**Kick-off: push-along plush corgi with leash, treats and scoop**

Our buyers want a pet for children of four and up who "walk the dog" indoors on hard floors. It is a plush corgi on a stiff leash. The child feeds it toy treats through the mouth and pushes it along; it bounces, barks and drops the treats. A scoop gathers them up.

**What it must do**
- Work at 0.3 to 0.8 m/s. Bounce by at least 3 mm, without hopping off the floor.
- Hold at least eight treats and drop them singly, one every 0.5 to 1 m. A jammed treat must not break anything.
- Turn its head by hand at least 45 degrees each way, and take treats at any angle. The head bobs as the dog walks.
- Bark on the walk, and still bark after a year on the shelf.
- Follow a hand that moves between 400 and 500 mm above the floor, without tilting the dog.
- Stay standing when the child lets go of the leash.

**Limits**
- Complete set: 550 g at most.
- Box: 350 x 250 x 220 mm inside. The leash may be packed in pieces that a child clicks together.
- Loads at the grip: 3 N push, and 5 N when the dog is lifted by its leash.
- Eyes and nose: the toy standard's 70 N pull.
- If it uses button cells, their door needs a tool and its screw stays captive (IEC 62115).

**Business**
- 200,000 sets a year.
- Cost ex works: 8 euros, cells included. What drives the dog is open, but every bought drive or extra tool has to earn its place.
- We make plush and moulded toys. Our mould tools take one side slide at most, and sewing hands are our scarcest labour.

Please come back with a layout, the load cases and a verdict on each target.

**Design reasoning**

## What a walk asks for

The dog must do three things as it moves: lift itself, release a treat and bark. Set weight is 477 g, or 4.7 N. With the hand carrying the leash, I estimate 3 N on a front wheel.

- Bounce: a hub 2 mm off centre gives 4 mm of lift and needs 3 N x 2 mm = 6 mN m.
- Hopping: a 36 mm wheel at 0.8 m/s turns at 0.8 / 0.018 = 44 rad/s. The bounce then accelerates at 0.002 x 44² = 3.9 m/s², well under gravity. An offset of 5 mm would reach gravity and hop.
- Treat spacing: one wheel turn is 113 mm. At 6.25:1 a treat drops every 0.71 m.

## Layout choices

| Question | Chosen | Rival, and why it loses |
|---|---|---|
| Drive | The floor turns a wheel | A motor adds a gearbox and larger cells to the 8 euros, while the gate's spring load is only about 0.15 mN m at the wheel |
| Wheel | One, between the forelegs | Two on one axle at the forepaws, 69 mm apart: in a 0.5 m turn their paths differ by 14%, so one skids |
| Treat release | Rocker with two fingers | A pocket wheel can pinch a treat with the full drive; this stop closes by a soft spring |
| Chute | 20 degrees | At 30 degrees its floor passes 24 mm above the ground behind the cells, whose holder reaches 28.7 |
| Cells | Three LR44 in a row | Three stacked AAA need 31.5 mm of height; at their rear end the chute leaves about 15 |
| Leash | Pivoted on the dog | A fixed leash tilts the dog about 16 degrees over the hand's range |

The wheel runs in a well between two chassis plates 16 mm apart, and two 12 mm rollers trail in the hind paws. The chassis splits lengthwise, so the chute and its elbow lie open in both halves and need no slide.

## From wheel to treat

Two spur stages of module 0.6, 12:30 and 16:40, turn a cam with 2 mm throw. It moves a 23 mm pushrod by 4 mm, and this rocks the gate through 31 degrees on a 7.5 mm lever. As the stop finger lifts clear of the lowest treat, the other finger rises behind it and holds the queue.

The gate spring gives 0.061 N/mm x 7.4 mm = 0.45 N at most. That puts 0.48 N on the rod and about 1 mN m on the cam. With friction and the switch leaves I allow 10 mN m.

A face clutch under the cam protects against jams. Its spring presses with 4.7 N, and with 7.3 N as the 45 degree teeth ride over:

- Slip torque: 7.3 N x 3.15 mm x 1.5 (friction 0.2) = 35 mN m, or 5.5 mN m at the wheel.
- With the bounce: 11.5 mN m.
- Wheel grip at the hub's lowest point: 0.3 x 3 N x 16 mm = 14.4 mN m.

So the clutch gives before the wheel skids. The push needed is 11.5 / 16 = 0.7 N.

Polished tile may offer bare ABS a friction of only 0.15. That grips with 0.15 x 3 N x 16 mm = 7.2 mN m, while bounce and gate take 6 + 10 / 6.25 = 7.6, so a bare wheel would slip. It therefore wears a soft tyre, 36 mm across and 1.4 mm thick under its ribs, from which I expect 0.3 even there. A ridge round the rim keeps it on. Its grip is to be tested on polished tile, and it adds a piece to the cost.

Treats are 9 mm balls in a 10 x 10 mm chute. Nine fit, the last on the elbow under the neck. The floor falls at 40 degrees there, so that a treat waiting in the neck can't wedge the one below.

## A head that turns and swallows

The treats' path is the swivel axis: a hollow post with a 12.4 mm bore turns in the chassis. An O-ring squeezed by 20% gives friction, and two lugs in slots of the collar stop it at 55 degrees each way. The post's funnel takes treats from the throat at every angle.

The head rocks 5 degrees each way on two trunnions. I estimate it at 2 N, centred 44 mm above them, so it topples with 88 mN m/rad. The nod spring resists with 0.25 N/mm x (26 mm)² = 169 mN m/rad, which keeps the head up and lets it bob.

## A leash that packs and pivots

The leash swings from 40 to 62 degrees between two stops. This puts the grip's centre 392 to 521 mm above the floor.

For the box it divides at the clasp and at the dog. The longest piece is the lower rod with its clasp: 30 + 209 + 70 = 309 mm. A thumb lever hooks the upper rod. The plug in the dog has ramped barbs that let go near 30 N, by estimate.

If the dog is held fast, a 5 N lift swings the leash to its upper stop and bends the lower rod's root with 5 x cos 62° x 0.48 m = 1.1 N m. I estimate yield at the rope pockets near 3 N m.

## Pieces and how they are made

At 200,000 a year, moulding pays for nearly every hard piece. No tool has more than one slide.

| Family | Material | Process and what it asks |
|---|---|---|
| Chassis, shells, cover, leg cores, soles, wheel, collar, cell holder and door, outlet ring, leash socket, clasp | ABS | Moulded; drafted walls, rounded main roots |
| Leash rods, handle, scoop, treats, throat, tag, tail cap | PP | Moulded; the rods are cored from below |
| Pinion, output gear, cam, gate, rollers, neck post | Acetal | Moulded; slides well on ABS and steel |
| Idler, pushrod | PA6 | Moulded; runs against acetal |
| Eyes | ABS, acrylic lens | Moulded; lens welded |
| Nose; tongue with lips, and tyre | PVC; TPE | Moulded; the soft tyre strips off its core |
| Skin, 21 panels | Plush, 3 mm; ears and tail 2 mm | Shaped over pads, trimmed, sewn |
| Hem plates | PP sheet | Die-cut |
| Axle, gear pins | Steel C10C, zinc plated | Pointed and knurled |
| Five springs | Spring steel | Coiled |
| Cell contacts | Stainless 301, nickel plated | Stamped |
| Sound board | FR4 | Etched, placed |

One foreleg core, one hindleg core and one sole plate each serve both sides, which saves three tools. To spare sewing hands, hems are glued to the shells at neck and outlet. The belly hems are sewn to plates that screw on.

Bought: 38 thread-forming screws in four sizes, cells, 27 mm speaker and its foam pad, leaf switch, lock washers, O-ring, roller pins, door fasteners, plugs with sockets, and fibre.

## Bark and wires

The cam closes a leaf switch once a turn, so the dog barks once per treat. Three pairs of thin wires run to keyed plugs on the board. The cells' plug has three ways and fits neither of the other sockets. No wire crosses the neck.

There is no power switch. At about 2 µA asleep, a year costs 0.002 mA x 8,760 h = 18 mAh.

## Building and opening it

1. Stretch the tyre over the wheel's rim. Lay wheel, cell holder, neck, tail spring and leash socket in one chassis half, and screw on the other.
2. Add the gear train from the right, then its cover. Two dowels lead the cover on before its holes reach the pins.
3. Fit speaker and board, and test the bark while the body is still open.
4. Close the body shells, snap on the outlet ring and screw on the leg cores. Pull on the skin, stuff and close it, then fit rollers and soles.
5. Dress the face shell, close the head round the trunnions, and sew on nape and ears.
6. Put in the cells, screw the door shut, click the leash together and feed in the treats.

The owner opens only the cell door. The gears lie behind their cover, whose upper screw is under the body shell and the skin.

## Verdict on the brief

| Target | Verdict |
|---|---|
| Bounce 3 mm, no hop at 0.8 m/s | Bounce met: 4 mm at the wheel. Its 3.9 m/s² is under gravity, but the tall head pitches with it, so hopping is to be tested |
| Eight treats, singly, every 0.5 to 1 m | Met for count and spacing: nine, 0.71 m; clean release to be tested |
| Scoop gathers the treats | Not met by calculation: its lip stands 5 mm high, above the middle of a 9 mm ball, so it pushes the treats away. The lip must come down to the 1.7 mm floor, and scooping then be tested |
| Jam breaks nothing | Clutch slips first by calculation, but the rod then pushes with 35 / 2 = 17 N at mid-stroke and more near its end; the gate's fingers are to be worked out for that, and tested |
| Head 45 degrees each way, fed at any angle | Met: 55; the funnel turns with the head |
| Head bobs | To be tested |
| Bark after a year | About 18 mAh used of an LR44's 110 to 150. The draw with the leaf switch parked closed is to be worked out, and the bark's 160 mA peaks tested on aged cells |
| Hand at 400 to 500 mm | Met: 392 to 521, and still up to 507 at the top of the bounce, where the dog pitches back by 3 degrees |
| Stands when let go | Not met by calculation if the leash drops from 500 mm; to be tested; see below |
| 550 g | Met: 477 g |
| Box | Met: longest leash piece 309 mm of 350; dog about 205 high, 180 wide, 165 long, which leaves 70 of the 250 mm beside it |
| 3 N push, 5 N lift | Within the estimated strength of 3 N m: with the dog held fast, the push bends the rod with 3 x sin 62° x 0.48 m = 1.3 N m, the lift with 1.1; to be tested |
| 70 N on eyes and nose | Posts see 70 / 12.6 = 5.6 MPa; washer grip and lens welds to be tested |
| Captive door screw | Waisted M2.5 for a screwdriver; the retaining washer's 2 mm bore springs over its thread once and is then to hold it. That hold and the washer's grip in the door are to be tested |
| 8 euros | Not costed; floor drive, shared leg parts and slide-free chassis serve it. Piece prices and the sewing time for 21 panels must be worked out before release |

Trade-offs, of which I accept the last two; the first two stay open:

- Let go, the leash rests on its lower stop and pulls the dog backward. I estimate 10 degrees before it rocks back, and 7 at the top of the bounce.
- A child who holds the dog fast and pulls across the grip with about 6.5 N can bend the rod for good. Shallower rope pockets would strengthen it; how hard a pull it must take is still to be asked of the buyers.
- The hind soles clear the floor by only 2 mm, and by about 1.5 mm at the top of the bounce, which rules out deep carpet.
- Nothing drives the tail; it moves on its spring by hand.

## A leash that fells its dog

I estimate the leash at 0.7 N, centred 0.3 m from its pivot. Let go at 500 mm, it meets its lower stop with 0.7 N x 0.3 m x (sin 58° - sin 40°) = 43 mJ. Rocking the dog over takes 4.6 N x 115 mm x (1 - cos 10°) = 8 mJ, so it falls even if the stop swallows half. The hind paws and their rollers must move 35 mm back, so that the weight lies 55 mm ahead of the rollers instead of 20. Even at the top of the bounce, rocking over then takes 4.6 N x 126 mm x (1 - cos 24°) = 50 mJ, and the box has room for the longer dog.

This takes a hindleg core of 64 mm instead of 46, raked by 45 degrees instead of 13. Still to be worked out are its foot and hood at that slant, the plush round it, and how treats get out between the paws, since they will drop ahead of the rollers and not behind them.

The model that follows doesn't have the longer stance or the lower scoop lip yet, and this holds up its release.

design.py (build123d, millimetres) builds the pieces and their assembly, and ends with product, the parts list, where each made piece names the folder of its shop programs. Its other words: bodies: what moves as one, the first standing still; joins: how the copies of a body hold; joints: a tree, each at 0 in the pose drawn; after: joints that move first; holds_by: the pair that keeps a setting, or hand, or load; lifts_off: kept on by its weight, or free to be pulled out; stops: copies that meet at the end of a range; couples: gears, screws, belts and cables; followers: pushed along until they touch; rolls: how it runs on the floor; springs: their two ends; cables: drawn only; order: each copy with the way it comes from, and how far; show: about six seconds of the product at work; comes_out: pulls right out; along: threaded on before the wire is fixed; beside: lies by the product; flexes: a piece that bends as the hinge; wobbles: wheels off centre; slings: cloth or cord fast to two bodies; bends: pressed aside as the other moves; yearly: how many are made in a year; spec: the ratings, loads, sizes and flows of such a product; tools: tool points with their payload. Part 1 of 4:

FILE: design.py
"""Push-along plush corgi: the floor turns one wheel, which bounces the dog, meters out treats and makes it bark."""
import functools
import math

from build123d import *

# The dog walks toward -Y, its left is +X, and the origin lies on the floor under the neck. Side views are (y, z).

# ---- Plush. Rows are (along, left, right, low, high, fullness); the first and the last are tips. Dents are (place, width, depth).
PILE, THIN_PILE = 3, 2  # backing and pile together; the nap is drawn smooth
HEAD_ROWS = [(-68, 0, 120), (-66, -13, 13, 102, 131, 2.1), (-60, -22, 22, 90, 137, 2.2), (-53, -27, 27, 84, 140, 2.2), (-48, -31, 31, 81, 146, 2.2),
             (-44, -42, 42, 79, 160, 2.3), (-35, -55, 55, 76, 174, 2.5), (-19, -64, 64, 74, 181, 2.7), (0, -66, 66, 73, 183, 2.7),
             (19, -63, 63, 75, 180, 2.6), (37, -49, 49, 86, 168, 2.3), (47, -27, 27, 104, 150, 2), (50, 0, 127)]
EYE_SOCKETS = [((s * 30, -45, 145), 17, 4) for s in (1, -1)]
HEAD_DENTS = EYE_SOCKETS + [dent for s in (1, -1) for dent in (((s * 53, -4, 168), 19, 6.5), ((s * 56, -18, 96), 20, -1.5))]
SKULL_DENTS = EYE_SOCKETS + [((s * 53, -4, 168), 30, 6.5) for s in (1, -1)]  # gentler, so that the shells draw
TORSO_ROWS = [(-21, 0, 52), (-18, -15, 15, 39, 65, 2.2), (-9, -26, 26, 31, 71, 2.4), (8, -33, 33, 28, 72, 2.5), (32, -33, 33, 28, 71, 2.5),
              (56, -33, 33, 27, 72, 2.5), (73, -28, 28, 27, 69, 2.4), (82, -15, 15, 34, 60, 2), (84, 0, 47)]
FORELEG_ROWS = [(3.2, 36, -25), (3.6, 23, 50, -41, -9, 2.4), (7, 19, 55, -46, -3, 2.5), (14, 19, 54, -44, 0, 2.3), (23, 20, 52, -32, 7, 2.2),
                (32, 19, 49, -20, 15, 2.2), (44, 12, 45, -16, 21, 2.2), (56, 10, 38, -12, 22, 2), (63, 12, 27, -4, 14, 2), (65, 18, 5)]
FORELEG_DENTS = [((25, -41, 8), 12, -4), ((53, -8, 7), 11, -4), ((52, -38, 12), 12, 3)]
HINDLEG_ROWS = [(3, 35, 60), (3.5, 22, 48, 42, 77, 2.6), (6.5, 19, 52, 38, 81, 2.7), (11, 19, 52, 38, 80, 2.5), (18, 21, 50, 41, 77, 2.2),
                (26, 20, 48, 39, 75, 2.1), (38, 15, 45, 35, 77, 2.1), (53, 11, 43, 35, 79, 2.2), (66, 12, 36, 43, 76, 2.1), (72, 22, 61)]
EAR_ROWS = [(-16, 0, 0), (-12, -17, 17, -9, 9, 2), (0, -25, 26, -14, 11, 2.2), (12, -25, 27, -15, 9, 2.3), (28, -22, 22, -15, 4, 2.3),
            (42, -17, 13, -16, -2, 2.2), (52, -11, 3, -16, -6, 2), (56, -5, -11)]
EAR_DENTS = [((9, -15, 14), 10, 3), ((4, -15, 28), 9, 3)]
TAIL_ROWS = [(-8, 0, 0), (-5, -6, 6, -6, 6, 2), (3, -9, 9, -9, 9, 2), (11, -7, 7, -7, 7, 2), (16, 0, 0)]
TIP = 0.012  # share of a rib that the flat at a tip takes
MUZZLE_SEAM, BLAZE_HALF, CROWN_SEAM, HEAD_HEM, BROW_SEAM = -50, 19, 179, 77, 120  # seams lie in planes
GUSSET_HALF, BIB_SEAM, BIB_HEM, NAPE_SEAM, RUMP_HEM, BELLY_END, LEG_BLEND = 17.5, -12.5, 35.3, 13.7, 40.5, 76.5, 4
FOREPAW_SEAM, FOREPAW_SLANT, HINDPAW_SEAM, ANKLE_Y = (-24, 16), 35, 14.5, (37, 82)
EAR_ROOT, EAR_SLANT, EAR_SEAM_TURN, EAR_SEAM, EAR_HEM_TILT, EAR_HEM = (49, -4, 163), 50, 26, -8, 3, -1
TAIL_ROOT, TAIL_RISE, TAIL_SEAM_SINK, TAIL_SEAM_TILT, TAIL_CAP = (77, 66), 58, 1.9, 14, (7, 2.5, 3.5)
HEAD_TURN = -49
SWIVEL, NOD, WAG = 55, 5, 15  # each way

# ---- Mouldings and fasteners
DRAFT, PIN_DRAFT, WALL, PLAY = 0.7, 0.55, 1.5, 0.15
ROOT_R, RIB_ROOT_R = 0.75, 0.5  # inside corners of the ABS housings: at walls and bosses, and at ribs that stand close
SHUT_OFF = 4  # the lean of faces where cavity and core shut on each other
SCREW_D, PILOT, SCREW_CLEAR, BOSS, WELL, WELL_BOSS = 2.6, 2.05, 2.9, 5.4, 5.4, 8.2
SMALL_SCREW_D, SMALL_PILOT, SMALL_BOSS = 2.2, 1.7, 4.6
PIN_D, PIN_SEAT, PIN_SLOT, PIN_RUN, KNURL_PRESS = 2, 2.05, 2.5, 2.2, 0.02

# ---- Face
EYE_AT, EYE_YAW, EYE_PITCH, EYE_LEAN = (29.5, -42, 143.7), 11, 11, 10
EYE_HALF_OUTLINE = [(0, 16.5), (7.5, 13.5), (12.8, 5.5), (15, -4), (11.5, -11.8), (0, -15.3)]
EYE_PLATE, EYE_RIM, LENS_D, LENS_DROP, LENS_RISE, IRIS_EDGE, IRIS_RISE = 1.2, 3.2, 26, 0.8, 6.8, 2.2, 3.7
PUPIL_D, PUPIL_UP, IRIS_TOP = 18.5, 2.8, 5.2
EYELID_D, EYELID_LINE = 1.7, (0.89, 0.88)
LENS_SKIRT, WELD_RIDGE = 1, 0.4
GATE_ROOM = 0.5  # beside a gate, for its vestige
POST_D, POST_LENGTH, WASHER_DEPTH, WASHER_D, WASHER_T = 4, 9.5, 6.2, 10, 0.4
EYE_PEG, NOSE_PEG, PEG_D = (0, -9.5), (6.6, 0.5), 2.4  # keep the eyes and the nose from turning
NOSE_AT, NOSE_PITCH = (0, -65, 129.5), 22
NOSE_ROWS = [(-6, 0, 0), (-4, -6.5, 6.5, -5, 5, 2.2), (1, -10, 10, -7.5, 7.5, 2.5), (5, -8.5, 8.5, -6, 6.5, 2.5), (7.5, 0, 0.5)]
NOSE_DENTS = [((s * 9, -6, 2), 4.5, 1.5) for s in (1, -1)]
NOSTRIL_X, NOSTRIL_Y, NOSTRIL_D, NOSTRIL_FLOOR, NOSE_CREASE = 4.8, -2.2, 3.4, 4.2, (1, 0.5)
MOUTH_Z, MOUTH_D, MOUTH_BORE, LIP_Y = 104, 23, 19.6, -63
MOUTH_SEAT, MOUTH_FLANGE, MOUTH_EAR, MOUTH_PEG = -52.5, 28, 8, 3.8
TONGUE_ROWS = [(-76.4, 0, 88.6), (-75, -5, 5, 87.4, 92.6, 2), (-71, -9.4, 9.4, 91, 98, 2.3), (-66, -10.6, 10.6, 96, 102.2, 2.6),
               (-61, -10.2, 10.2, 98, 103.6, 2.6), (-58, -7, 7, 99, 103, 2.2), (-57, 0, 101)]
TONGUE_DENTS = [((0, -63, 103), 2, 1.1), ((0, -66, 102), 1.9, 1), ((0, -69, 100), 1.9, 0.9), ((0, -71.5, 97.4), 1.8, 0.6)]
TAG_AT, TAG_D, TAG_T, TAG_RIM, TAG_TAB = (0, -20.8, 54.5), 21, 3, 2, (9, 4.5)
TAG_POST, TAG_GRIP, TAG_PEG = 5, 3.1, (0, -7)

# ---- Inside the head
HEAD_WALL, NECK_HOLE = 2, 38
HEAD_SCREWS = [(s * x, z) for s in (1, -1) for x, z in ((50, 106), (18, 166))]
HEAD_JOINT, HEAD_PILOT_END = 14, 31  # how far forward the back shell's wells reach, and the pilots
THROAT_Z, THROAT_BORE, THROAT_LENGTH, THROAT_HOOD, THROAT_SCREW_X = 108, 12.6, 47, 10, 17
NOD_Z, TRUNNION_D, BEARING_X, BEARING_T, BEARING_LOW, BEARING_HIGH, SHELF_T = 84, 5, 12.6, 2.6, 78.4, 93, 1.6
NECK_D, NECK_BORE, NECK_FOOT, FLANGE_D, FLANGE_Z, DISC_D = 15, 12.4, 64.1, 18.8, (66.6, 68.3), 36
FUNNEL_D, FUNNEL_WALL, FUNNEL_Z, SHROUD_LINE = 24.4, 2, 83, [(-5.2, 100), (7, 114)]
LUG_SIZE, LUG_R, NOD_SPRING_AT = (3.2, 4), 16, (12.6, 110)
COLLAR_D, COLLAR_HUB, COLLAR_TOP, COLLAR_SKIRT = 44, 27, 73.8, 71.1

# ---- Wheel and gear train
WHEEL_D, WHEEL_W, TREAD_W, RIBS, RIB_H = 36, 14, 10, 36, 0.7
TYRE_T, TYRE_RIDGE = 1.4, 0.5  # the tyre under its ribs, and the ridge round the rim that keeps it on
AXLE_Y, ECCENTRIC, AXLE_D, AXLE_X, AXLE_CHAMFER, WHEEL_SEAT = -4.5, 2, 3, (-13, 9.4), 0.3, 5.8
AXLE = (AXLE_Y, WHEEL_D / 2 - ECCENTRIC)
MODULE, SHIFT, BACKLASH, TRAIN_RISE = 0.6, 0.3, 0.12, 30
PINION_Z, IDLER_Z, IDLER_PINION_Z, OUTPUT_Z = 12, 30, 16, 40
INNER_PLANE, OUTER_PLANE, GEAR_W = -10.2, -13.2, 2.5
CAM_D, CAM_THROW, CAM_HUB, CLUTCH_D, CLUTCH_T, CLUTCH_TEETH, CLUTCH_TOOTH = 9.2, 2, 5, 9, 1.3, 6, 0.6
CLUTCH_SPIGOT, CLUTCH_ROOM = (3.5, 1.2), 0.4  # centres the spring at each end; lets the cam lift out of its teeth

# ---- Chute and gate. Places in the chute are (down the slope, above the floor)
TREAT_D, TREAT_HOLE, TREATS = 9, 2, 9
# The wheel stands where the cam has half opened the gate: the lowest treat rests on the stop's tip, and the queue on the holding finger.
CAM_TURN, LOWEST_TREAT, QUEUE_FOOT, QUEUE_SETBACK = 90, 70, 60.1, 1
CHUTE_Z, CHUTE_FALL, CHUTE_H, CHUTE_W, CHUTE_END, SPOUT, DROP_HALF = 54, 20, 10, 10, 84, 12, 8
ROOF_LEAD = [(2.7, 11.5), (12, CHUTE_H)]  # the roof starts higher under the neck
ELBOW_KNEE, ELBOW_FALL = -2.5, 40  # the floor starts steeper, so that a treat which waits in the neck can't wedge the one under it
GATE_IN_CHUTE, GATE_LEVER, GATE_NOSE, GATE_SPRING_ARM, FINGER_REACH, FINGER_ROOM = (52.5, 2), 7.5, 1.5, 8, 3, 0.55
# A finger curves from its heel past a knee (two radii, and their angles from the slope when shut) to a tip (two radii and an angle).
# The holding finger's wedge rises into the gap between the two lowest treats, while the stop's slanted tip lets the lowest roll ahead.
STOP_FINGER, HOLD_FINGER = (20.3, 22, 14, 6, 22.1, 23.3, -2), (11.6, 12.9, -31, -19, 11.6, 12.3, -12)
ROD_H, ROD_T, ROD_HEAD, ROD_GUIDE = 4, 2.3, 7, (31, 44)
BEZEL_AT, BEZEL_SIZE, BEZEL_BARB, BEZEL_LEDGE = 80.5, (33, 22.5), 0.6, 8

# ---- Chassis, covers and legs
PLATE_IN, PLATE_OUT, COVER_IN, COVER_OUT, COVER_SEAT, FLANK_WALL = 8, 9.5, 16, 18, 1.2, 1.6
PIN_END, GEAR_PIN, CAM_PIN, PIN_CHAMFER = -17.8, 9.5, 24, 0.2  # the pins are pressed to the floors of the chassis's bores, and run out through the cover's
WELL_R, KEEL_Z, BACK_Z, TOWER_Z, TOWER_HALF, TOWER_FOOT, NECK_SEAT = 21, 11.4, 67.3, 71, 11.5, 63.5, 65.4
DOWELS, DOWEL_D = [(13, 43), (62.5, 48.3)], 2.4
CHASSIS_SCREWS, COVER_SCREWS, FLANK_SCREWS = [(-11, 57.5), (27, 63.3), (63.8, 62.3), (24.4, 17)], [(-2.5, 43), (63.3, 23.3)], [(-8, 50.5), (65, 55.5)]
COVER_OUTLINE = [(-11.2, 9.3), (3.5, 9.3), (9.5, KEEL_Z), (32, KEEL_Z), (40, 16.5), (70.3, 16.5),
                 (70.3, 24.5), (75.3, 28), (75.3, 43), (72, 49.5), (57, 51), (33, 51), (-3, 47.5), (-7, 43.5), (-11.2, 22)]
COVER_DOWELS, COVER_DOWEL_LENGTH, LEAD_IN = [(28, 47.3), (56, 19.6)], 5, 0.3
LEG_X, LEG_T, LEG_W, LEG_FLANGE, LEG_DEPTHS = 34.5, 2, 12.4, 2.2, (7, 12, 7.6)  # deep at the upper screw, at the lower screw and at the foot
LEG_SCREW_PITCH, LEG_PAD, LEG_BOSS_X, LEG_RIB = 13, 7.6, 21.5, 30
SHOULDER, FORELEG_LENGTH, FORELEG_RAKE, HINDLEG_LENGTH, HINDLEG_RAKE = (7, 48), 41, 35, 46, 13
ROLLER_Y, ROLLER_D, ROLLER_W, ROLLER_PIN, ROLLER_ROOM, HOOD_WALL = 67.5, 12, 4, 8, (0.6, 0.4), 1.6
SOLE_Y, SOLE_D, SOLE_NECK, SOLE_Z, SOLE_SCREW_X, SOLE_PEG, FOOT_T = 65.7, 24, 19.2, (2, 3.4, 4.9), 6.4, (0, -7.2), 1.3
# The skin's belly hems are sewn to two plates, whose upper edges squeeze them against the body shells
HEM_T, HEM_CORNER, HEM_HOLE, HEM_SCREWS = 1, 2, 2.5, {1: [(22, 23.5), (55.8, 24.8)], -1: [(18, 14.8), (36, 22)]}
HEM_OUTLINES = {1: [(-9.5, 34.5), (-4, 31.6), (8, 29.8), (22, 29.5), (40, 30.6), (56, 28.8), (65, 28), (70, 28.6), (70, 22), (20, 19.5), (-9.5, 26)],
                -1: [(-11, 37), (-6, 31.6), (4, 31), (34, 32.6), (52, 29), (63, 28.4), (72, 31.6), (76, 36), (77, 30), (68, 23.5), (47, 23.5), (21, 11.4), (15, 11.4),
                     (7, 25), (-11, 27)]}

# ---- Sound unit
CELL_D, CELL_H, CELLS = 11.6, 5.4, 3  # LR44
HOLDER_Y, HOLDER_Z, HOLDER_WALL, HOLDER_H, HOLDER_EAR, EAR_H, DOOR_LAP = 28, 14.5, 1.4, 14.2, 8, 6.8, 2.5
DOOR_SCREW, DOOR_WAIST, DOOR_CUP, DOOR_NUT_Z, RETAINER = (2.5, 8), (1.8, 5.5), (4.8, 7, 3), 4.3, (2, 4.84, 0.3)  # a captive screw, as IEC 62115 asks over button cells
CONTACT_T, CONTACT_W, CONTACT_BOW, CONTACT_BEND, CONTACT_CREST, CONTACT_R = 0.2, 5, 2.4, 15, 60, 0.8
CONTACT_FREE = 9  # degrees that a leaf is bent further than it is drawn: 1.4 at the crest, so that cells of 5.0 to 5.4 are pressed with 2 to 3.5 N
CONTACT_TAG, CONTACT_EYE, CONTACT_EYE_D, CONTACT_BACK, CONTACT_TAIL = (2.4, 5.6), 4.2, 1, 1, 2.5
SPEAKER_AT, SPEAKER_D, SPEAKER_X, MAGNET_D = (21, 49), 27, (13, 15.5, 18.5), 13
FOAM_D, FOAM_T, FOAM_SQUEEZE = 8, 2, 0.65  # the pad that presses the speaker into its seat
BOARD_AT, BOARD_SIZE, BOARD_X, BOARD_T, BOARD_CORNER = (48, 49.5), (24, 25), 15, 1, 1
BOARD_HOLES, BOARD_HOLE_D = [(-3.5, 9), (8.5, -9)], 2.4
BOARD_SOCKETS = {"cells": (-8.6, -6.5), "switch": (-8.6, 0), "speaker": (-8.6, 6)}
WAYS = {"cells": 3, "switch": 2, "speaker": 2}  # the cells' plug has an empty middle way, so that it fits no other socket
WIRE_SOCKET, WIRE_PLUG, PLUG_NOSE, SOCKET_OFFSET, WIRE_PITCH = (2.9, 4, 4.25), (2.8, 4, 6.3), (2, 3, 3), -0.45, 1  # JST SH, two ways, top entry
SWITCH_AT, SWITCH_SIZE, SWITCH_T, SWITCH_PEGS, SWITCH_SCREW = (3.5, 36.2), (6, 5), 4, (-1.5, 1.5), (5.5, 41.4)
BLADE_X, BLADE_T, BLADE_W, BLADE_LENGTH, BLADE_PITCH, BLADE_POINT = -11.4, 0.2, 2.2, 17.5, 1.2, 0.2
WIRE_D, WIRE_WAY, COVER_NOTCH, WIRE_GROOVE, PLUG_WINDOW = 0.8, 3, (14, 48.6), (19.5, 63.6), ((33.5, 36.3), 6.5, 5)

# ---- Leash. Places on it are (up the leash, above its axis).
LEASH_PIVOT, LEASH_RISE, ROD_D, LOWER_ROD = (52.2, 73.5), 40, 14, 209
LEASH_LIFT, UPPER_ROD = 22, 120  # the grip follows a child's hand from 390 to 520 above the floor
POCKET_PITCH, POCKET_END, POCKET_SIZE, POCKET_SLANT, POCKET_FLOOR, STRAND_D, STRAND_H = 17.3, 23, (11.5, 6), 62, 4.4, 4.6, 1.5
ROD_SLOT_W, ROD_SLOT_TOP, ROD_RIB, ROD_END, STEP_CORE, STEP_CORE_TOP = 6, 4.4, 2, 3, (5, 9), 6.4
PLUG_W, PLUG_T, PLUG_ROOT, PLUG_GRIP, PLUG_LENGTH, PLUG_BARB, PLUG_SLIT, PLUG_CORE = 10, 11, 14, 25.5, 30, 0.5, 5.8, 2.6  # as strong in bending as the rod
PLUG_PLAY, PLUG_RAMP = 0.45, 0.6  # over the root, at the mouth of a socket; about 30 N pull the leash out of the dog
SOCKET_H, SOCKET_LENGTH, PIVOT_D, CHEEK_D, STOP_T = 16.4, 38, 9, 15, 2.5
HEEL_TURN, HEEL_LENGTH, HEEL_ROOT, HEEL_TAPER = 205, 18, 12, 10  # the socket's heel, which swings between two stops in the chassis
CLASP_LENGTH, CLASP_HALF, CLASP_WALL, CLASP_RIB = 70, 11, 1.8, 1.7
CLASP_OUTLINE = [(0, -11.5), (30, -14.8), (34, -20.1), (65, -20.1), (CLASP_LENGTH, -15), (CLASP_LENGTH, 10), (0, 10)]
CLASP_SCREWS, HOOK_AT, HOOK_DEPTH, HOOK_RAKE, LEVER_SPRING_AT = [(35, 0), (61, -12.5)], 45.5, 2.1, 0.4, 41
HOOK_ROOM = 0.5  # the upper rod's notch runs on past the hook, so that the hook drops in
LEVER_PIVOT, LEVER_W, LEVER_ARM, LEVER_SWING = (10, -9), 12, 3.4, 5
PADDLE_ROWS = [(-24, 0, -27), (-22, -5, 5, -28.2, -25.4, 2), (-12, -9.5, 9.5, -28.2, -23.8, 2), (-2, -8, 8, -26.6, -22.4, 2), (4, -4.5, 4.5, -24.6, -21.6, 2), (5.5, 0, -22.8)]
HANDLE_LENGTH, HANDLE_LOOP, HANDLE_BAR, HANDLE_T, HANDLE_RIB, HANDLE_NECK = 104, 50, 8, 9, 2, (35, 16.4, 15)
HANDLE_WINDOW, HANDLE_WINDOW_LENGTH = PLUG_GRIP - 0.3, 7.2  # it begins short of the barbs, so that they click in
SCOOP_AT, SCOOP_TURN, SCOOP_SIZE, SCOOP_H, SCOOP_CORNER, SCOOP_TAPER = (85, 100), 45, (56, 42), 24, 12, 10
SCOOP_LIP, SCOOP_SLOPE, SCOOP_GRIP, SCOOP_WALL = 4, 16, (40, 14, 2.6), 1.7

# ---- Coil springs: (wire, outside, active coils, free length, fitted length)
NOD_SPRING = (0.35, 5, 6, 16.5, 14)  # balances the head, and is twice as stiff as the head is top-heavy
CLUTCH_SPRING = (0.6, 5, 3.5, 9.3, 8.2)  # short, so that the output gear stays on its pin and in mesh until the cover is on
GATE_SPRING, TAIL_SPRING, LEVER_SPRING = (0.25, 4, 12, 17, 11.7), (0.6, 6, 18, 20.5, 20), (0.4, 5, 5, 10.6, 7.6)


def polar(origin, length, angle):
    return (origin[0] + length * math.cos(math.radians(angle)), origin[1] + length * math.sin(math.radians(angle)))


def chute(down, above):
    return polar(polar((0, CHUTE_Z), down, -CHUTE_FALL), above, 90 - CHUTE_FALL)


def elbow_lift(down):
    """How far the elbow under the neck lifts a treat off the line of the chute's floor."""
    bend = math.radians(ELBOW_FALL - CHUTE_FALL)
    return max(ELBOW_KNEE + TREAT_D / 2 * math.tan(bend / 2) - down, 0) * math.tan(bend)


def side_place(at, x=0, turn=0):
    """Where a piece that is drawn flat lies in the side view: its Z points to the dog's left."""
    return Plane.YZ.location * Pos(*at, x) * Rot(0, 0, turn)


# ---- Worked-out places
IDLER = polar(AXLE, MODULE * (PINION_Z + IDLER_Z) / 2, TRAIN_RISE)
CAM = polar(IDLER, MODULE * (IDLER_PINION_Z + OUTPUT_Z) / 2, TRAIN_RISE)
RATIO = IDLER_Z / PINION_Z * OUTPUT_Z / IDLER_PINION_Z
GATE = chute(*GATE_IN_CHUTE)
GATE_SWING = 2 * math.degrees(math.asin(CAM_THROW / GATE_LEVER))
GATE_HEEL, GATE_HORN, FINGER_TURN = (0, -GATE_LEVER), (0, GATE_SPRING_ARM), GATE_SWING / 2 - CHUTE_FALL
GATE_SPRING_END = (GATE[0] + GATE_HORN[0] - 1.2, GATE[1] + GATE_HORN[1])
ROD_START = CAM[0] + CAM_D / 2
ROD_LENGTH = GATE[0] + GATE_HEEL[0] - GATE_NOSE - ROD_START
BAY_LENGTH = CELLS * CELL_H + 2 * CONTACT_BOW
HOLDER_LENGTH = BAY_LENGTH + 2 * HOLDER_WALL
DOOR_SCREW_Y, CELL_Z = HOLDER_LENGTH + HOLDER_EAR / 2, CELL_D / 2 + 0.8
CONTACT_KNEE = 1 - math.cos(math.radians(CONTACT_BEND))
CONTACT_LEG = (CONTACT_BOW + 0.1 - PLAY - CONTACT_T - (2 * CONTACT_R + CONTACT_T) * CONTACT_KNEE) / math.sin(math.radians(CONTACT_BEND))
IRIS_D = LENS_D - 2 * LENS_SKIRT - 0.4
FOAM_X = SPEAKER_X[0] - FOAM_T + FOAM_SQUEEZE
BLADE_LEVELS = [CAM[1] + CAM_D / 2 + 0.1 + BLADE_T / 2 + k * BLADE_PITCH for k in (0, 1)]  # the cam lifts the lower blade 1.9, and 1.3 past the closing point
LEVER_SPRING_SEAT = LEVER_PIVOT[1] - LEVER_ARM / 2 - LEVER_SPRING[4]
STOP_REACH = math.sqrt((DISC_D / 2) ** 2 - BEARING_X ** 2)
DISC_Z = NOD_Z - (NOD_Z - BEARING_LOW + STOP_REACH * math.sin(math.radians(NOD + DRAFT))) / math.cos(math.radians(NOD))
ROLLER_AT = (ROLLER_Y, ROLLER_D / 2)
LEGS = [(SHOULDER, -90 - FORELEG_RAKE), (polar(ROLLER_AT, HINDLEG_LENGTH, 90 + HINDLEG_RAKE), HINDLEG_RAKE - 90)]
LEG_SCREWS = [polar(hub, along, angle) for hub, angle in LEGS for along in (0, LEG_SCREW_PITCH)]
THROAT_SCREWS = [(side * THROAT_SCREW_X, THROAT_Z) for side in (1, -1)]
SOLE_SCREWS = [(side * SOLE_SCREW_X, 0) for side in (1, -1)]
HEM_X = {1: PLATE_OUT, -1: -COVER_OUT - HEM_T}
BODY_LINE = [(-9.8, 36.8), (-15.5, 46), (-15.5, 59.5), (-TOWER_HALF, 64.5), (-TOWER_HALF, TOWER_Z), (TOWER_HALF, TOWER_Z), (TOWER_HALF, BACK_Z),
             *[(WIRE_GROOVE[0] + way * WIRE_WAY / 2, z) for way, z in ((-1, BACK_Z), (-1, WIRE_GROOVE[1]), (1, WIRE_GROOVE[1]), (1, BACK_Z))],
             (66, BACK_Z), (73.5, 63.3), (79, 54), chute(79.2, CHUTE_H + WALL / 3)]  # chest, neck, back and rump
KEEL_LINE = [chute(75.2, -WALL / 3), (70.5, 15), (66, KEEL_Z), (HOLDER_Y + HOLDER_LENGTH + HOLDER_EAR + DOOR_LAP + 0.5, KEEL_Z)]

HEAD = Rot(0, 0, HEAD_TURN)
FOREPAW = Pos(0, *FOREPAW_SEAM) * Rot(-FOREPAW_SLANT, 0, 0)
EAR_SEAMS = Rot(0, -EAR_HEM_TILT, 0) * Rot(0, 0, EAR_SEAM_TURN)
TAIL = Pos(0, *TAIL_ROOT) * Rot(TAIL_RISE - 90, 0, 0)
TAIL_SEAM = Pos(0, 0, -TAIL_SEAM_SINK) * Rot(-TAIL_SEAM_TILT, 0, 0)
NOSE = Pos(NOSE_AT) * Rot(90 - NOSE_PITCH, 0, 0)
TAG = Pos(TAG_AT) * Rot(90, 0, 0)
THROAT = Pos(0, MOUTH_SEAT + WALL, THROAT_Z) * Rot(-90 - CHUTE_FALL, 0, 0)
LEASH = side_place(LEASH_PIVOT, 0, LEASH_RISE)
LOWER = LEASH * Pos(SOCKET_LENGTH, 0, 0)
CLASP = LOWER * Pos(LOWER_ROD, 0, 0)
BEZEL = Pos(0, *chute(BEZEL_AT, CHUTE_H / 2)) * Rot(-90 - CHUTE_FALL, 0, 0)
HOLDER = Pos(0, HOLDER_Y, HOLDER_Z)


def eye_place(side):
    return Pos(side * EYE_AT[0], *EYE_AT[1:]) * Rot(0, 0, side * EYE_YAW) * Rot(90 - EYE_PITCH, 0, 0) * Rot(0, 0, side * EYE_LEAN)


def ear_place(side):
    return Pos(side * EAR_ROOT[0], *EAR_ROOT[1:]) * Rot(0, side * (EAR_SLANT - EAR_HEM_TILT), 0) * Rot(0, 0, side * EAR_SEAM_TURN)


def sole_place(side):
    return Pos(side * LEG_X, SOLE_Y, 0)


# Holes that are punched in the plush: (place, whose Z is the way out; diameter; depth)
MOUTH_PUNCH = (Pos(0, -70, MOUTH_Z) * Rot(90, 0, 0), MOUTH_D, 15)
NOSE_PUNCHES = [(NOSE * Pos(0, 0, 3), POST_D + 1, 9), (NOSE * Pos(*NOSE_PEG, 3), PEG_D + 0.6, 9)]
LEASH_PUNCH = (Pos(0, LEASH_PIVOT[0] + 1.5, LEASH_PIVOT[1] + 2), 25, 12)
TAG_PUNCHES = [(TAG * Pos(0, 0, 1), POST_D + 0.6, 7), (TAG * Pos(*TAG_PEG, 1), PEG_D + 0.1, 7)]
TAIL_PUNCH = (TAIL * Pos(0, 0, 3), TAIL_SPRING[1] + 2, 9)
SOLE_PUNCH = (sole_place(1) * Rot(180, 0, 0), SOLE_NECK + 0.3, 9)


def eye_punches(side):
    return [(eye_place(side) * Pos(0, 0, 2), POST_D + 1, 7), (eye_place(side) * Pos(*EYE_PEG, 3), PEG_D + 0.6, 7)]


# ---------------------------------------------------------------- Sketches and features
def outline(points, radius=0):
    with BuildSketch() as sketch:
        make_face(Wire.make_polygon(points).edges())
        if radius:
            fillet(sketch.vertices(), radius)
    return sketch.sketch


def discs(places, diameter):
    with BuildSketch() as sketch:
        with Locations(*places):
            Circle(diameter / 2)
    return sketch.sketch


def pad(centre, length, width, turn=0, radius=0):
    """A rectangle, with round corners if it has a radius."""
    with BuildSketch() as sketch:
        with Locations(centre):
            RectangleRounded(length, width, radius, rotation=turn) if radius else Rectangle(length, width, rotation=turn)
    return sketch.sketch


def beside(points, by, closed=False):
    """The line that runs at a distance to the left of a line of points."""
    points = [Vector(p) for p in points]
    left = [Vector(a.Y - b.Y, b.X - a.X).normalized() for a, b in zip(points, points[1:] + points[:closed])]
    pairs = zip(left[-1:] + left, left) if closed else zip(left[:1] + left, left + left[-1:])
    return [tuple(p + (a + b) * (by / (1 + a.dot(b))))[:2] for p, (a, b) in zip(points, pairs)]


def rib(points, thickness=WALL):
    """A wall to the left of a line of points, or to the right if its thickness is negative."""
    return outline([*points, *beside(points, thickness)[::-1]])


def sector(centre, inner, outer, first, last):
    with BuildSketch() as sketch:
        with BuildLine():
            for radius in (inner, outer):
                CenterArc(centre, radius, first, last - first)
            for angle in (first, last):
                Line(polar(centre, inner, angle), polar(centre, outer, angle))
        make_face()
    return sketch.sketch


def teeth(count, shift, phase=0):
    """Involute spur teeth, 20 degrees; the phase is in pitches."""
    pitch_r, pressure = MODULE * count / 2, math.radians(20)
    base, tip, root = pitch_r * math.cos(pressure), pitch_r + MODULE * (1 + shift), pitch_r - MODULE * (1.25 - shift)
    involute = lambda r: math.tan(math.acos(base / r)) - math.acos(base / r)
    thickness = MODULE * (math.pi / 2 + 2 * shift * math.tan(pressure)) - BACKLASH / 2
    half = lambda r: math.degrees(thickness / 2 / pitch_r + involute(pitch_r) - involute(max(r, base)))
    with BuildSketch() as sketch:
        with BuildLine():
            for k in range(count):
                at = lambda r, way, on=0: polar((0, 0), r, (k + on + phase) * 360 / count + way * half(r))
                for way in (-1, 1):
                    ThreePointArc(at(root, way), at(0.45 * root + 0.55 * tip, way), at(tip, way))
                Line(at(tip, -1), at(tip, 1))
                Line(at(root, 1), at(root, -1, 1))
        make_face()
    return sketch.sketch


def rise(sketch, start, end, on=Plane.YZ, draft=DRAFT, mode=Mode.ADD):
    """Extrudes a sketch along a plane's normal from start to end, narrowing by the draft."""
    faces = [Face(f.outer_wire(), f.inner_wires()) for f in sketch.faces()]
    faces = [on.offset(start).location * (f if (f.normal_at().Z > 0) == (end > start) else -f) for f in faces]
    extrude(faces, amount=abs(end - start), taper=draft, mode=mode)


def sink(sketch, start, end, on=Plane.YZ, draft=DRAFT):
    """A pocket that narrows from its mouth to its floor."""
    rise(sketch, start, end, on, draft, Mode.SUBTRACT)


def pierce(sketch, start, end, on=Plane.YZ):
    """A straight hole or window."""
    rise(sketch, start, end, on, 0, Mode.SUBTRACT)


def cored(places, diameter, start, end, on=Plane.YZ):
    """Deep screw holes, drafted about their size."""
    sink(discs(places, diameter + abs(end - start) * math.tan(math.radians(PIN_DRAFT))), start, end, on, PIN_DRAFT)


def rooted(sketch, start, end, on=Plane.YZ, radius=ROOT_R, lean=DRAFT):
    """Walls, ribs or bosses that rise from a flat floor, with a radius round each root."""
    floor = between(z=(-1, 0))
    for face in sketch.faces():
        with BuildPart() as feature:
            rise(face, 0, abs(end - start), Plane.XY, 0)
            draft(feature.faces().filter_by(Plane.XY, reverse=True), Plane.XY, lean)
            add(floor)
            fillet(feature.faces().filter_by(Plane.XY).sort_by(Axis.Z)[1].inner_wires().edges(), radius)
            add(floor, mode=Mode.SUBTRACT)
        add(on.offset(start).location * (feature.part if end > start else feature.part.mirror(Plane.XY)))


def root_edges(part):
    """Where the last feature meets the curved wall that it grows out of."""
    return part.edges(Select.NEW).filter_by(GeomType.BSPLINE)


def both_ways(sketch, half, draft=1, mode=Mode.ADD):
    """Extrudes to both sides of the parting plane."""
    for side in (1, -1):
        rise(sketch, 0, side * half, Plane.XY, draft, mode)


def turned(points, mode=Mode.ADD):
    """Revolves a profile of (radius, height) about Z."""
    revolve(Plane.XZ * outline(points), Axis.Z, mode=mode)


def between(x=(-200, 200), y=(-200, 200), z=(-200, 300)):
    return Solid.make_box(x[1] - x[0], y[1] - y[0], z[1] - z[0], Plane((x[0], y[0], z[0])))


def punched(place, diameter, depth):
    add(place * Solid.make_cylinder(diameter / 2, depth, Plane((0, 0, -depth))), mode=Mode.SUBTRACT)


def lump(rows, axis, depth=0, dents=(), ribs=24, rings=20):
    """A soft body lofted along "y" or "z" through its rows and dented; with a depth, the body that lies so far under its surface."""
    spot = (lambda s, a, b: Vector(a, s, b)) if axis == "y" else (lambda s, a, b: Vector(a, b, s))
    along, net = spot(1, 0, 0), []
    level = lambda v: v - along * v.dot(along)
    for k in range(ribs):
        c, s = polar((0, 0), 1, 360 * k / ribs - 90)
        reach = lambda n: (abs(c) ** n + abs(s) ** n) ** (-1 / n)
        spots = [spot(p, (a0 + a1 + (a1 - a0) * c * reach(n)) / 2, (b0 + b1 + (b1 - b0) * s * reach(n)) / 2) for p, a0, a1, b0, b1, n in rows[1:-1]]
        first, last = spot(*rows[0]), spot(*rows[-1])
        line = Edge.make_spline([first, *spots, last], [level(spots[0] - first).normalized(), level(last - spots[-1]).normalized()], scale=False)
        net.append([line.position_at(TIP + (1 - 2 * TIP) * (i / rings - 0.09 * math.sin(2 * math.pi * i / rings))) for i in range(rings + 1)])

    def sunk(net, move):
        def inward(k, i):
            if i in (0, rings):
                return along * (-1 if i else 1)
            return (net[(k + 1) % ribs][i] - net[k - 1][i]).cross(net[k][i + 1] - net[k][i - 1]).normalized() * (1 if axis == "y" else -1)
        return [[p + move(p, inward(k, i)) for i, p in enumerate(line)] for k, line in enumerate(net)]

    dent = lambda p: sum(deep * math.exp(-((p - Vector(at)).length / wide) ** 2) for at, wide, deep in dents)
    net = sunk(net, lambda p, inward: (level(inward) if axis == "z" else inward) * dent(p))
    net, hoops, half = sunk(net, lambda p, inward: inward * depth), [], ribs // 2
    for i in range(rings + 1):
        ring = [line[i] for line in net]
        if i in (0, rings):
            ring = [level(p) + along * ring[ribs // 4].dot(along) for p in ring]
        way = lambda k: (ring[(k + 1) % ribs] - ring[k - 1]) / 2
        hoops.append(Wire([Edge.make_spline([*ring, ring[0]][k:k + half + 1], [way(k), way((k + half) % ribs)], parameters=list(range(half + 1)), scale=False)
                           for k in (0, half)]))
    return Solid.make_loft(hoops)


# ---------------------------------------------------------------- Plush
@functools.cache
def head(depth):
    return lump(HEAD_ROWS, "y", depth, HEAD_DENTS, 36, 36)


@functools.cache
def cranium(depth):
    return lump(HEAD_ROWS, "y", depth, SKULL_DENTS, 36, 36)


@functools.cache
def torso(depth):
    return lump(TORSO_ROWS, "y", depth)


@functools.cache
def foreleg(depth):
    return lump(FORELEG_ROWS, "z", depth, FORELEG_DENTS, rings=24)


@functools.cache
def hindleg(depth):
    return lump(HINDLEG_ROWS, "z", depth, rings=36)


@functools.cache
def ear(depth):
    return EAR_SEAMS.inverse() * lump(EAR_ROWS, "z", depth, EAR_DENTS, 28, 22)


@functools.cache
def tail(depth):
    return TAIL_SEAM.inverse() * lump(TAIL_ROWS, "z", depth, ribs=16, rings=12)


@functools.cache
def left_side(depth):
    with BuildPart() as part:
        add(torso(depth))
        for leg in (foreleg, hindleg):
            add(leg(depth))
            fillet(part.edges(Select.NEW), LEG_BLEND + depth)
    return FOREPAW.inverse() * part.part


# Each panel: the form that it covers, its thickness, the seams that bound it, the way it is drawn off its pad, and its punched holes.
PANELS = {
    "muzzle": (head, PILE, dict(y=(-100, MUZZLE_SEAM)), "-Y", [MOUTH_PUNCH, *NOSE_PUNCHES]),
    "blaze": (head, PILE, dict(x=(-BLAZE_HALF, BLAZE_HALF), y=(MUZZLE_SEAM, 0), z=(BROW_SEAM, CROWN_SEAM)), "-Y", []),
    "chin": (head, PILE, dict(x=(-BLAZE_HALF, BLAZE_HALF), y=(MUZZLE_SEAM, 0), z=(HEAD_HEM, BROW_SEAM)), "-Z", []),
    "crown": (head, PILE, dict(y=(-100, 0), z=(CROWN_SEAM, 200)), "+Z", []),
    "cheek": (head, PILE, dict(x=(BLAZE_HALF, 100), y=(MUZZLE_SEAM, 0), z=(HEAD_HEM, CROWN_SEAM)), "-Y", eye_punches(1)),
    "nape": (head, PILE, dict(y=(0, 100), z=(HEAD_HEM, 200)), "+Y", []),
    "ear back": (ear, THIN_PILE, dict(y=(EAR_SEAM, 100), z=(EAR_HEM, 100)), "+Y", []),
    "ear lining": (ear, THIN_PILE, dict(y=(-100, EAR_SEAM), z=(EAR_HEM, 100)), "-Y", []),
    "flank": (left_side, PILE, dict(x=(GUSSET_HALF, 100), z=(0, 200)), "+X", []),
    "forepaw": (left_side, PILE, dict(x=(GUSSET_HALF, 100), z=(-100, 0)), "-Z", []),
    "hindpaw": (hindleg, PILE, dict(z=(-100, HINDPAW_SEAM)), "-Z", [SOLE_PUNCH]),
    "belly": (torso, PILE, dict(x=(PLATE_OUT, GUSSET_HALF), y=(BIB_SEAM, BELLY_END), z=(0, RUMP_HEM)), "-Z", []),
    "bib": (torso, PILE, dict(x=(-GUSSET_HALF, GUSSET_HALF), y=(-100, BIB_SEAM), z=(BIB_HEM, 200)), "-Y", TAG_PUNCHES),
    "saddle": (torso, PILE, dict(x=(-GUSSET_HALF, GUSSET_HALF), y=(NAPE_SEAM, 200), z=(RUMP_HEM, 200)), "+Z", [LEASH_PUNCH, TAIL_PUNCH]),
    "tail": (tail, THIN_PILE, dict(z=(0, 100)), "+Z", []),
}


@functools.cache
def panel(name, side=1):
    form, thickness, seams, _, holes = PANELS[name]
    if side < 0:
        return mirror(panel(name), Plane.YZ)
    with BuildPart() as part:
        add(form(0))
        add(between(**seams), mode=Mode.INTERSECT)
        add(form(thickness), mode=Mode.SUBTRACT)
        if name == "flank":  # it ends at the hind paw's seam too
            add(FOREPAW.inverse() * between(y=ANKLE_Y, z=(0, HINDPAW_SEAM)), mode=Mode.SUBTRACT)
        for hole in holes:
            punched(*hole)
    return part.part


def make_muzzle():
    return panel("muzzle")


def make_blaze():
    return panel("blaze")


def make_chin():
    return panel("chin")


def make_crown():
    return panel("crown")


def make_left_cheek():
    return panel("cheek")


def make_right_cheek():
    return panel("cheek", -1)


def make_nape():
    return panel("nape")


def make_left_ear_back():
    return panel("ear back")


def make_right_ear_back():
    return panel("ear back", -1)


def make_left_ear_lining():
    return panel("ear lining")


def make_right_ear_lining():
    return panel("ear lining", -1)


def make_left_flank():
    return panel("flank")


def make_right_flank():
    return panel("flank", -1)


def make_left_forepaw():
    return panel("forepaw")


def make_right_forepaw():
    return panel("forepaw", -1)


def make_left_hindpaw():
    return panel("hindpaw")


def make_right_hindpaw():
    return panel("hindpaw", -1)


def make_bib():
    return panel("bib")


def make_belly():
    return panel("belly")  # beside the keel; on the right the flank reaches the gear cover


def make_saddle():
    return panel("saddle")


def make_tail_sleeve():
    return panel("tail")


@functools.cache
def leg_stuffing(hind, side=1):
    """Polyester fibre between a leg's core and its plush, down into the paw."""
    if side < 0:
        return mirror(leg_stuffing(hind), Plane.YZ)
    (hub, angle), length = LEGS[hind], HINDLEG_LENGTH if hind else FORELEG_LENGTH
    with BuildPart() as part:
        add((hindleg if hind else foreleg)(PILE + 0.1))
        add(torso(PILE - 0.1), mode=Mode.SUBTRACT)
        pierce(pad(polar(hub, length / 2, angle), length + LEG_W, LEG_W, angle, 4), LEG_X - LEG_DEPTHS[1] / 2, LEG_X + LEG_DEPTHS[1] / 2)
        pierce(pad(polar(hub, LEG_SCREW_PITCH / 2, angle), LEG_SCREW_PITCH + LEG_W - 1, LEG_W - 1, angle, 4), 0, LEG_X)
        if hind:
            add(sole_place(1) * Solid.make_cone(SOLE_D / 2 + 2.5, SOLE_SCREW_X + 2.5, ROLLER_D + 1, Plane((0, 0, SOLE_Z[0]))), mode=Mode.SUBTRACT)
    return part.part.solids().sort_by(SortBy.VOLUME)[-1]


def make_left_foreleg_stuffing():
    return leg_stuffing(False)


def make_right_foreleg_stuffing():
    return leg_stuffing(False, -1)


def make_left_hindleg_stuffing():
    return leg_stuffing(True)


def make_right_hindleg_stuffing():
    return leg_stuffing(True, -1)


@functools.cache
def ear_stuffing(side=1):
    if side < 0:
        return mirror(ear_stuffing(), Plane.YZ)
    with BuildPart() as part:
        add(ear(THIN_PILE + 0.1))
        add(between(z=(EAR_HEM + 2, 100)), mode=Mode.INTERSECT)
    return part.part


def make_left_ear_stuffing():
    return ear_stuffing()


def make_right_ear_stuffing():
    return ear_stuffing(-1)


def make_tail_stuffing():
    with BuildPart() as part:
        add(TAIL_SEAM * tail(THIN_PILE + 0.05))
        add(between(z=(0.5, 100)), mode=Mode.INTERSECT)
        pierce(discs([(0, 0)], TAIL_SPRING[1] + 0.1), 0, TAIL_SPRING[4] / 2, Plane.XY)
        add(Pos(0, 0, TAIL_SPRING[4] / 2) * make_tail_cap(), mode=Mode.SUBTRACT)
    return part.part


def make_tail_cap():
    """Covers the end of the spring's wire, so that it can't work through the plush."""
    (across, high, spigot), bore = TAIL_CAP, TAIL_SPRING[1] / 2 - TAIL_SPRING[0]
    with BuildPart() as part:
        add(dome(across, 1, high))
        turned([(0.8, 0), (bore + 0.04, 0), (bore + 0.04, 0.5 - spigot), (bore - 0.4, -spigot), (1, -spigot)])
    return part.part


# ---------------------------------------------------------------- Face
def dome(diameter, edge, top, drop=0):
    """A round plate on z = 0 whose face is a spherical cap."""
    radius = (diameter ** 2 / 4 + (top - edge) ** 2) / 2 / (top - edge)
    with BuildPart() as part:
        with BuildSketch(Plane.XZ):
            with BuildLine():
                Polyline((0, top), (0, 0), (diameter / 2, 0), (diameter / 2, edge))
                RadiusArc((0, top), (diameter / 2, edge), radius)
            make_face()
        revolve(axis=Axis.Z)
    return Pos(0, -drop, 0) * part.part


def eye_outline(width=1, height=1):
    half = [(width * x, height * y) for x, y in EYE_HALF_OUTLINE]
    with BuildSketch() as sketch:
        with BuildLine():
            Spline(*half, *[(-x, y) for x, y in half[-2:0:-1]], periodic=True)
        make_face()
    return sketch.sketch


def iris_outline(play):
    with BuildSketch() as sketch:
        with Locations((0, -LENS_DROP)):
            Circle(LENS_D / 2 + 1)
        with Locations((0, PUPIL_UP)):
            Circle(PUPIL_D / 2 + play, mode=Mode.SUBTRACT)
        with Locations((0, IRIS_TOP - play)):
            Rectangle(2 * LENS_D, LENS_D, align=(Align.CENTER, Align.MIN), mode=Mode.SUBTRACT)
    return sketch.sketch


def locking_post(start=0, grip=WASHER_DEPTH, length=POST_LENGTH):
    """Its size holds under the lock washer."""
    size = lambda z: POST_D + 2 * (z + grip + 0.7) * math.tan(math.radians(PIN_DRAFT))
    turned([(0, start), (size(start) / 2, start), (size(0.5 - length) / 2, 0.5 - length), (POST_D / 2 - 0.5, -length), (0, -length)])

def make_eye_back():
    with BuildPart() as part:
        rise(eye_outline(), 0, EYE_PLATE, Plane.XY, 0)
        loft([Pos(0, 0, EYE_PLATE) * eye_outline(), Pos(0, -0.2, EYE_RIM) * eye_outline(0.96, 0.94)])
        with BuildLine() as lid:  # the eyelid's bead, over the top and down both sides
            half = [(EYELID_LINE[0] * x, EYELID_LINE[1] * y - 0.2, EYE_RIM - 0.05) for x, y in EYE_HALF_OUTLINE[:4]]
            Spline(*half[::-1], *[(-x, y, z) for x, y, z in half[1:]], tangents=((0, 1), (0, -1)))
        with BuildSketch(Plane(lid.line @ 0, (0, 0, -1), lid.line % 0)):
            Circle(EYELID_D / 2)
        sweep(path=lid.line)
        pierce(discs([(0, -LENS_DROP)], LENS_D), EYE_PLATE, EYE_RIM + EYELID_D, Plane.XY)
        with BuildPart():  # the pupil stands up through the iris
            add(dome(IRIS_D, IRIS_EDGE, IRIS_RISE, LENS_DROP))
            pierce(iris_outline(0), 0, IRIS_RISE, Plane.XY)
        locking_post()
        rise(discs([EYE_PEG], PEG_D), 0, -WASHER_DEPTH, Plane.XY)
    return part.part


def make_iris():
    """The insert that lies under the lens, as in a doll's eye."""
    with BuildPart() as part:
        add(dome(IRIS_D, IRIS_EDGE, IRIS_RISE, LENS_DROP))
        rise(iris_outline(0.1), EYE_PLATE, IRIS_RISE, Plane.XY, 0, Mode.INTERSECT)
        add(between(y=(-LENS_D, LENS_SKIRT + GATE_ROOM - LENS_D / 2 - LENS_DROP + 0.05)), mode=Mode.SUBTRACT)  # a flat for the gate
    return part.part


def make_lens():
    """Its skirt is located by the eye's rim, and is welded to the floor round the iris. It is drawn standing on the energy director, which the weld melts down."""
    outer, foot = LENS_D / 2 - 0.05, EYE_PLATE + WELD_RIDGE
    middle = outer - LENS_SKIRT / 2 - 0.15  # the energy director's crest runs inside the gate's flat
    with BuildPart() as part:
        add(dome(2 * outer, EYE_RIM + 0.2, LENS_RISE))
        add(between(z=(foot, LENS_RISE + 1)), mode=Mode.INTERSECT)
        add(dome(2 * (outer - LENS_SKIRT), IRIS_EDGE + WELD_RIDGE, IRIS_RISE + WELD_RIDGE), mode=Mode.SUBTRACT)
        turned([(middle - 0.3, foot), (middle - 0.05, EYE_PLATE), (middle + 0.05, EYE_PLATE), (middle + 0.3, foot)])
        add(between(y=(LENS_D / 2 - GATE_ROOM, LENS_D)), mode=Mode.SUBTRACT)  # a flat for the gate, under the eyelid
    return part.part


def make_nose():
    with BuildPart() as part:
        add(lump(NOSE_ROWS, "z", 0, NOSE_DENTS, 24, 14))
        with BuildPart(mode=Mode.SUBTRACT):  # a crease down the middle, and one that curls out from each nostril
            creases = [pad((0, -3.6), 6, NOSE_CREASE[0], 90, 0.4), *[pad((side * (NOSTRIL_X + 2), NOSTRIL_Y + 1.2), 3.6, NOSE_CREASE[0], side * 15, 0.4) for side in (1, -1)]]
            for crease in creases:
                rise(crease, 8, 2.6, Plane.XY)
            add(lump(NOSE_ROWS, "z", NOSE_CREASE[1], NOSE_DENTS, 24, 14), mode=Mode.SUBTRACT)
        add(between(z=(0.8, 20)), mode=Mode.INTERSECT)
        for side in (1, -1):
            sink(pad((side * NOSTRIL_X, NOSTRIL_Y), NOSTRIL_D + 1.6, NOSTRIL_D, 90 - side * 20, NOSTRIL_D / 2 - 0.1), 8, NOSTRIL_FLOOR, Plane.XY, 5)
        sink(pad((0, 0.5), 14, 9, 0, 4), 0.8, 2.6, Plane.XY, 10)  # cored
        locking_post(2.6)
        rise(discs([NOSE_PEG], PEG_D), 2.6, 0.6 - WASHER_DEPTH, Plane.XY)
    return part.part


def mouth_passage():
    """The opening above the tongue, whose root has two lobes."""
    with BuildSketch() as sketch:
        with BuildLine():
            edge, cleft = polar((0, MOUTH_Z), MOUTH_BORE / 2, -14), (0, MOUTH_Z - 1.9)
            ThreePointArc(edge, (0, MOUTH_Z + MOUTH_BORE / 2), (-edge[0], edge[1]))
            for side in (1, -1):
                ThreePointArc(cleft, (side * 4.5, MOUTH_Z - 0.4), (side * edge[0], edge[1]))
        make_face()
    return sketch.sketch


def make_tongue():
    centre, ears = [(0, MOUTH_Z)], pad((0, THROAT_Z), 2 * THROAT_SCREW_X + MOUTH_EAR, MOUTH_EAR, 0, MOUTH_EAR / 2 - 0.1)
    with BuildPart() as part:
        rise(discs(centre, MOUTH_D - 0.2), -MOUTH_SEAT, -LIP_Y, Plane.XZ, 0)
        rise(discs(centre, MOUTH_FLANGE) + ears, -MOUTH_SEAT, -MOUTH_SEAT - WALL - 0.2, Plane.XZ, 0)  # squeezed by the throat, whose screws go through its ears
        pierce(discs(THROAT_SCREWS, MOUTH_PEG + 0.1), -MOUTH_SEAT, -MOUTH_SEAT - WALL - 0.2, Plane.XZ)
        add(lump(TONGUE_ROWS, "y", 0, TONGUE_DENTS, 48, 20))
        sink(mouth_passage(), -MOUTH_SEAT - WALL - 0.2, -LIP_Y + 2, Plane.XZ)
        sink(pad((0, MOUTH_Z - 6.3), 12, 4.4, 0, 2), -MOUTH_SEAT - WALL - 0.2, -LIP_Y - 3, Plane.XZ)  # cored
    return part.part


def make_tag():
    with BuildPart() as part:
        turned([(0, 0), (TAG_D / 2, 0), (TAG_D / 2 - 0.1, TAG_T), (TAG_D / 2 - TAG_RIM, TAG_T), (TAG_D / 2 - TAG_RIM - 0.4, TAG_T - 1), (0, TAG_T - 1)])
        fillet(part.edges().filter_by(GeomType.CIRCLE).group_by(Axis.Z)[-1], 0.6)
        rise(pad((0, TAG_D / 2 + 0.8), *TAG_TAB, 0, 1.5), 0, TAG_T - 0.8, Plane.XY)  # runs up under the chin
        locking_post(0, TAG_GRIP, TAG_POST)
        rise(discs([TAG_PEG], PEG_D), 0, -TAG_GRIP - 0.5, Plane.XY)  # keeps it upright
    return part.part


def make_lock_washer():
    with BuildPart() as part:  # push-on washer for a 4 mm post; its teeth are drawn as a ring
        turned([(POST_D / 2 - 0.04, -1), (POST_D / 2 + 0.3, -1), (POST_D / 2 + 1.2, -WASHER_T),
                (WASHER_D / 2, -WASHER_T), (WASHER_D / 2, 0), (POST_D / 2 + 1, 0), (POST_D / 2 - 0.04, -0.5)])
    return part.part


# ---------------------------------------------------------------- Inside the head
def skull(way):
    with BuildPart() as part:
        add(cranium(PILE))
        add(between(y=(-100, 0) if way > 0 else (0, 100)), mode=Mode.INTERSECT)
        add(cranium(PILE + HEAD_WALL), mode=Mode.SUBTRACT)
        pierce(discs([(0, 0)], NECK_HOLE), 60, NOD_Z, Plane.XY)
    return part.part


def braced_skull(way):
    """A shell with two ribs that hold the trunnions, each braced to the side of the head by a shelf; their lower edges are the stops."""
    reach = 56
    grown = reach * math.tan(math.radians(DRAFT))
    with BuildSketch() as section:
        add(pad((BEARING_X + BEARING_T / 2, (BEARING_LOW + BEARING_HIGH) / 2), BEARING_T + 2 * grown, BEARING_HIGH - BEARING_LOW + 2 * grown))
        add(pad((BEARING_X + (BEARING_T + reach) / 2, BEARING_HIGH - SHELF_T / 2), reach, SHELF_T + 2 * grown))
        fillet(section.vertices().sort_by_distance((BEARING_X + BEARING_T, BEARING_HIGH - SHELF_T))[0], 2 * ROOT_R)
        mirror(about=Plane.YZ)
    with BuildPart() as part:
        add(skull(way))
        with BuildPart():
            rise(section.sketch, way * reach, 0, Plane.XZ)
            add(cranium(PILE + 0.3), mode=Mode.INTERSECT)
        fillet(root_edges(part).filter_by_position(Axis.Z, BEARING_LOW + 1, BEARING_HIGH + 1), RIB_ROOT_R)
        pierce(discs([(0, NOD_Z)], TRUNNION_D + 2 * PLAY), -20, 20)
    return part.part


def make_face_shell():
    mouth, posts = [(0, MOUTH_Z)], [eye_place(1), eye_place(-1), NOSE]
    with BuildPart() as part:
        add(braced_skull(1))
        with BuildPart():
            rise(discs(HEAD_SCREWS, BOSS + 0.6), 40, HEAD_JOINT - 1, Plane.XZ)
            add(cranium(PILE + 0.3), mode=Mode.INTERSECT)
        fillet(root_edges(part), ROOT_R)
        with BuildPart():
            rise(discs(mouth, MOUTH_FLANGE + 0.6), 70, -MOUTH_SEAT, Plane.XZ)
            rise(discs(THROAT_SCREWS, MOUTH_EAR), 68, -MOUTH_SEAT, Plane.XZ)
            rise(discs(THROAT_SCREWS, MOUTH_PEG), -MOUTH_SEAT, -MOUTH_SEAT - WALL, Plane.XZ)
            for place in posts:  # flat seats for the lock washers
                rise(discs([(0, 0)], WASHER_D + 4), -PILE, -WASHER_DEPTH, Plane(place), 30)
            add(cranium(PILE + 0.3), mode=Mode.INTERSECT)
        cored(HEAD_SCREWS, PILOT, HEAD_JOINT - 1, HEAD_PILOT_END, Plane.XZ)
        pierce(discs(THROAT_SCREWS, SMALL_PILOT), -MOUTH_SEAT - WALL, -MOUTH_SEAT + 4.3, Plane.XZ)
        sink(discs(mouth, MOUTH_D + 0.3), -MOUTH_SEAT, 70, Plane.XZ)
        pegs = [(place * Pos(*EYE_PEG, 1.5), PEG_D + 1) for place in posts[:2]] + [(NOSE * Pos(*NOSE_PEG, 0.4), PEG_D + 1.2)]
        for place, hole in [*zip(posts, (POST_D + 1.2, POST_D + 1.2, POST_D + 1.8)), *pegs]:
            at = (place * Pos(0, 0, -(PILE + WASHER_DEPTH) / 2)).position
            pierce(discs([(at.X, at.Z)], hole), -at.Y - 6, -at.Y + 8, Plane.XZ)
    return part.part


def make_back_shell():
    seat, spring = NOD_SPRING_AT[0] + NOD_SPRING[4], (0, NOD_SPRING_AT[1])
    with BuildPart() as part:
        add(braced_skull(-1))
        with BuildPart():
            rise(discs(HEAD_SCREWS, WELL_BOSS + 1.4), -45, 0, Plane.XZ)
            for turn in (0, 90):  # a cross of ribs seats the spring
                rise(pad(spring, 8, 1.8, turn), -45, -seat, Plane.XZ)
            rise(discs([spring], NOD_SPRING[1] - 0.9), -45, -seat, Plane.XZ)
            rise(discs([spring], NOD_SPRING[1] - 1.4), -seat, 2.5 - seat, Plane.XZ, 5)
            add(cranium(PILE + 0.3), mode=Mode.INTERSECT)
        fillet(root_edges(part), ROOT_R)
        rise(discs(HEAD_SCREWS, WELL_BOSS + 0.25), 0, HEAD_JOINT, Plane.XZ)
        sink(discs(HEAD_SCREWS, WELL + 1.3), -45, HEAD_JOINT - 1 - HEAD_WALL, Plane.XZ)
        pierce(discs(HEAD_SCREWS, SCREW_CLEAR), 0, HEAD_JOINT, Plane.XZ)
        pierce(discs(HEAD_SCREWS, BOSS + 0.2), HEAD_JOINT - 1, HEAD_JOINT, Plane.XZ)  # the face shell's bosses locate here
    return part.part


def throat_mitre(lower=0):
    half, start = THROAT_BORE / 2, THROAT_LENGTH - lower
    return outline([(half + 3, start), (half - 2, start), (2 - half, start + THROAT_HOOD), (half + 3, start + THROAT_HOOD)])
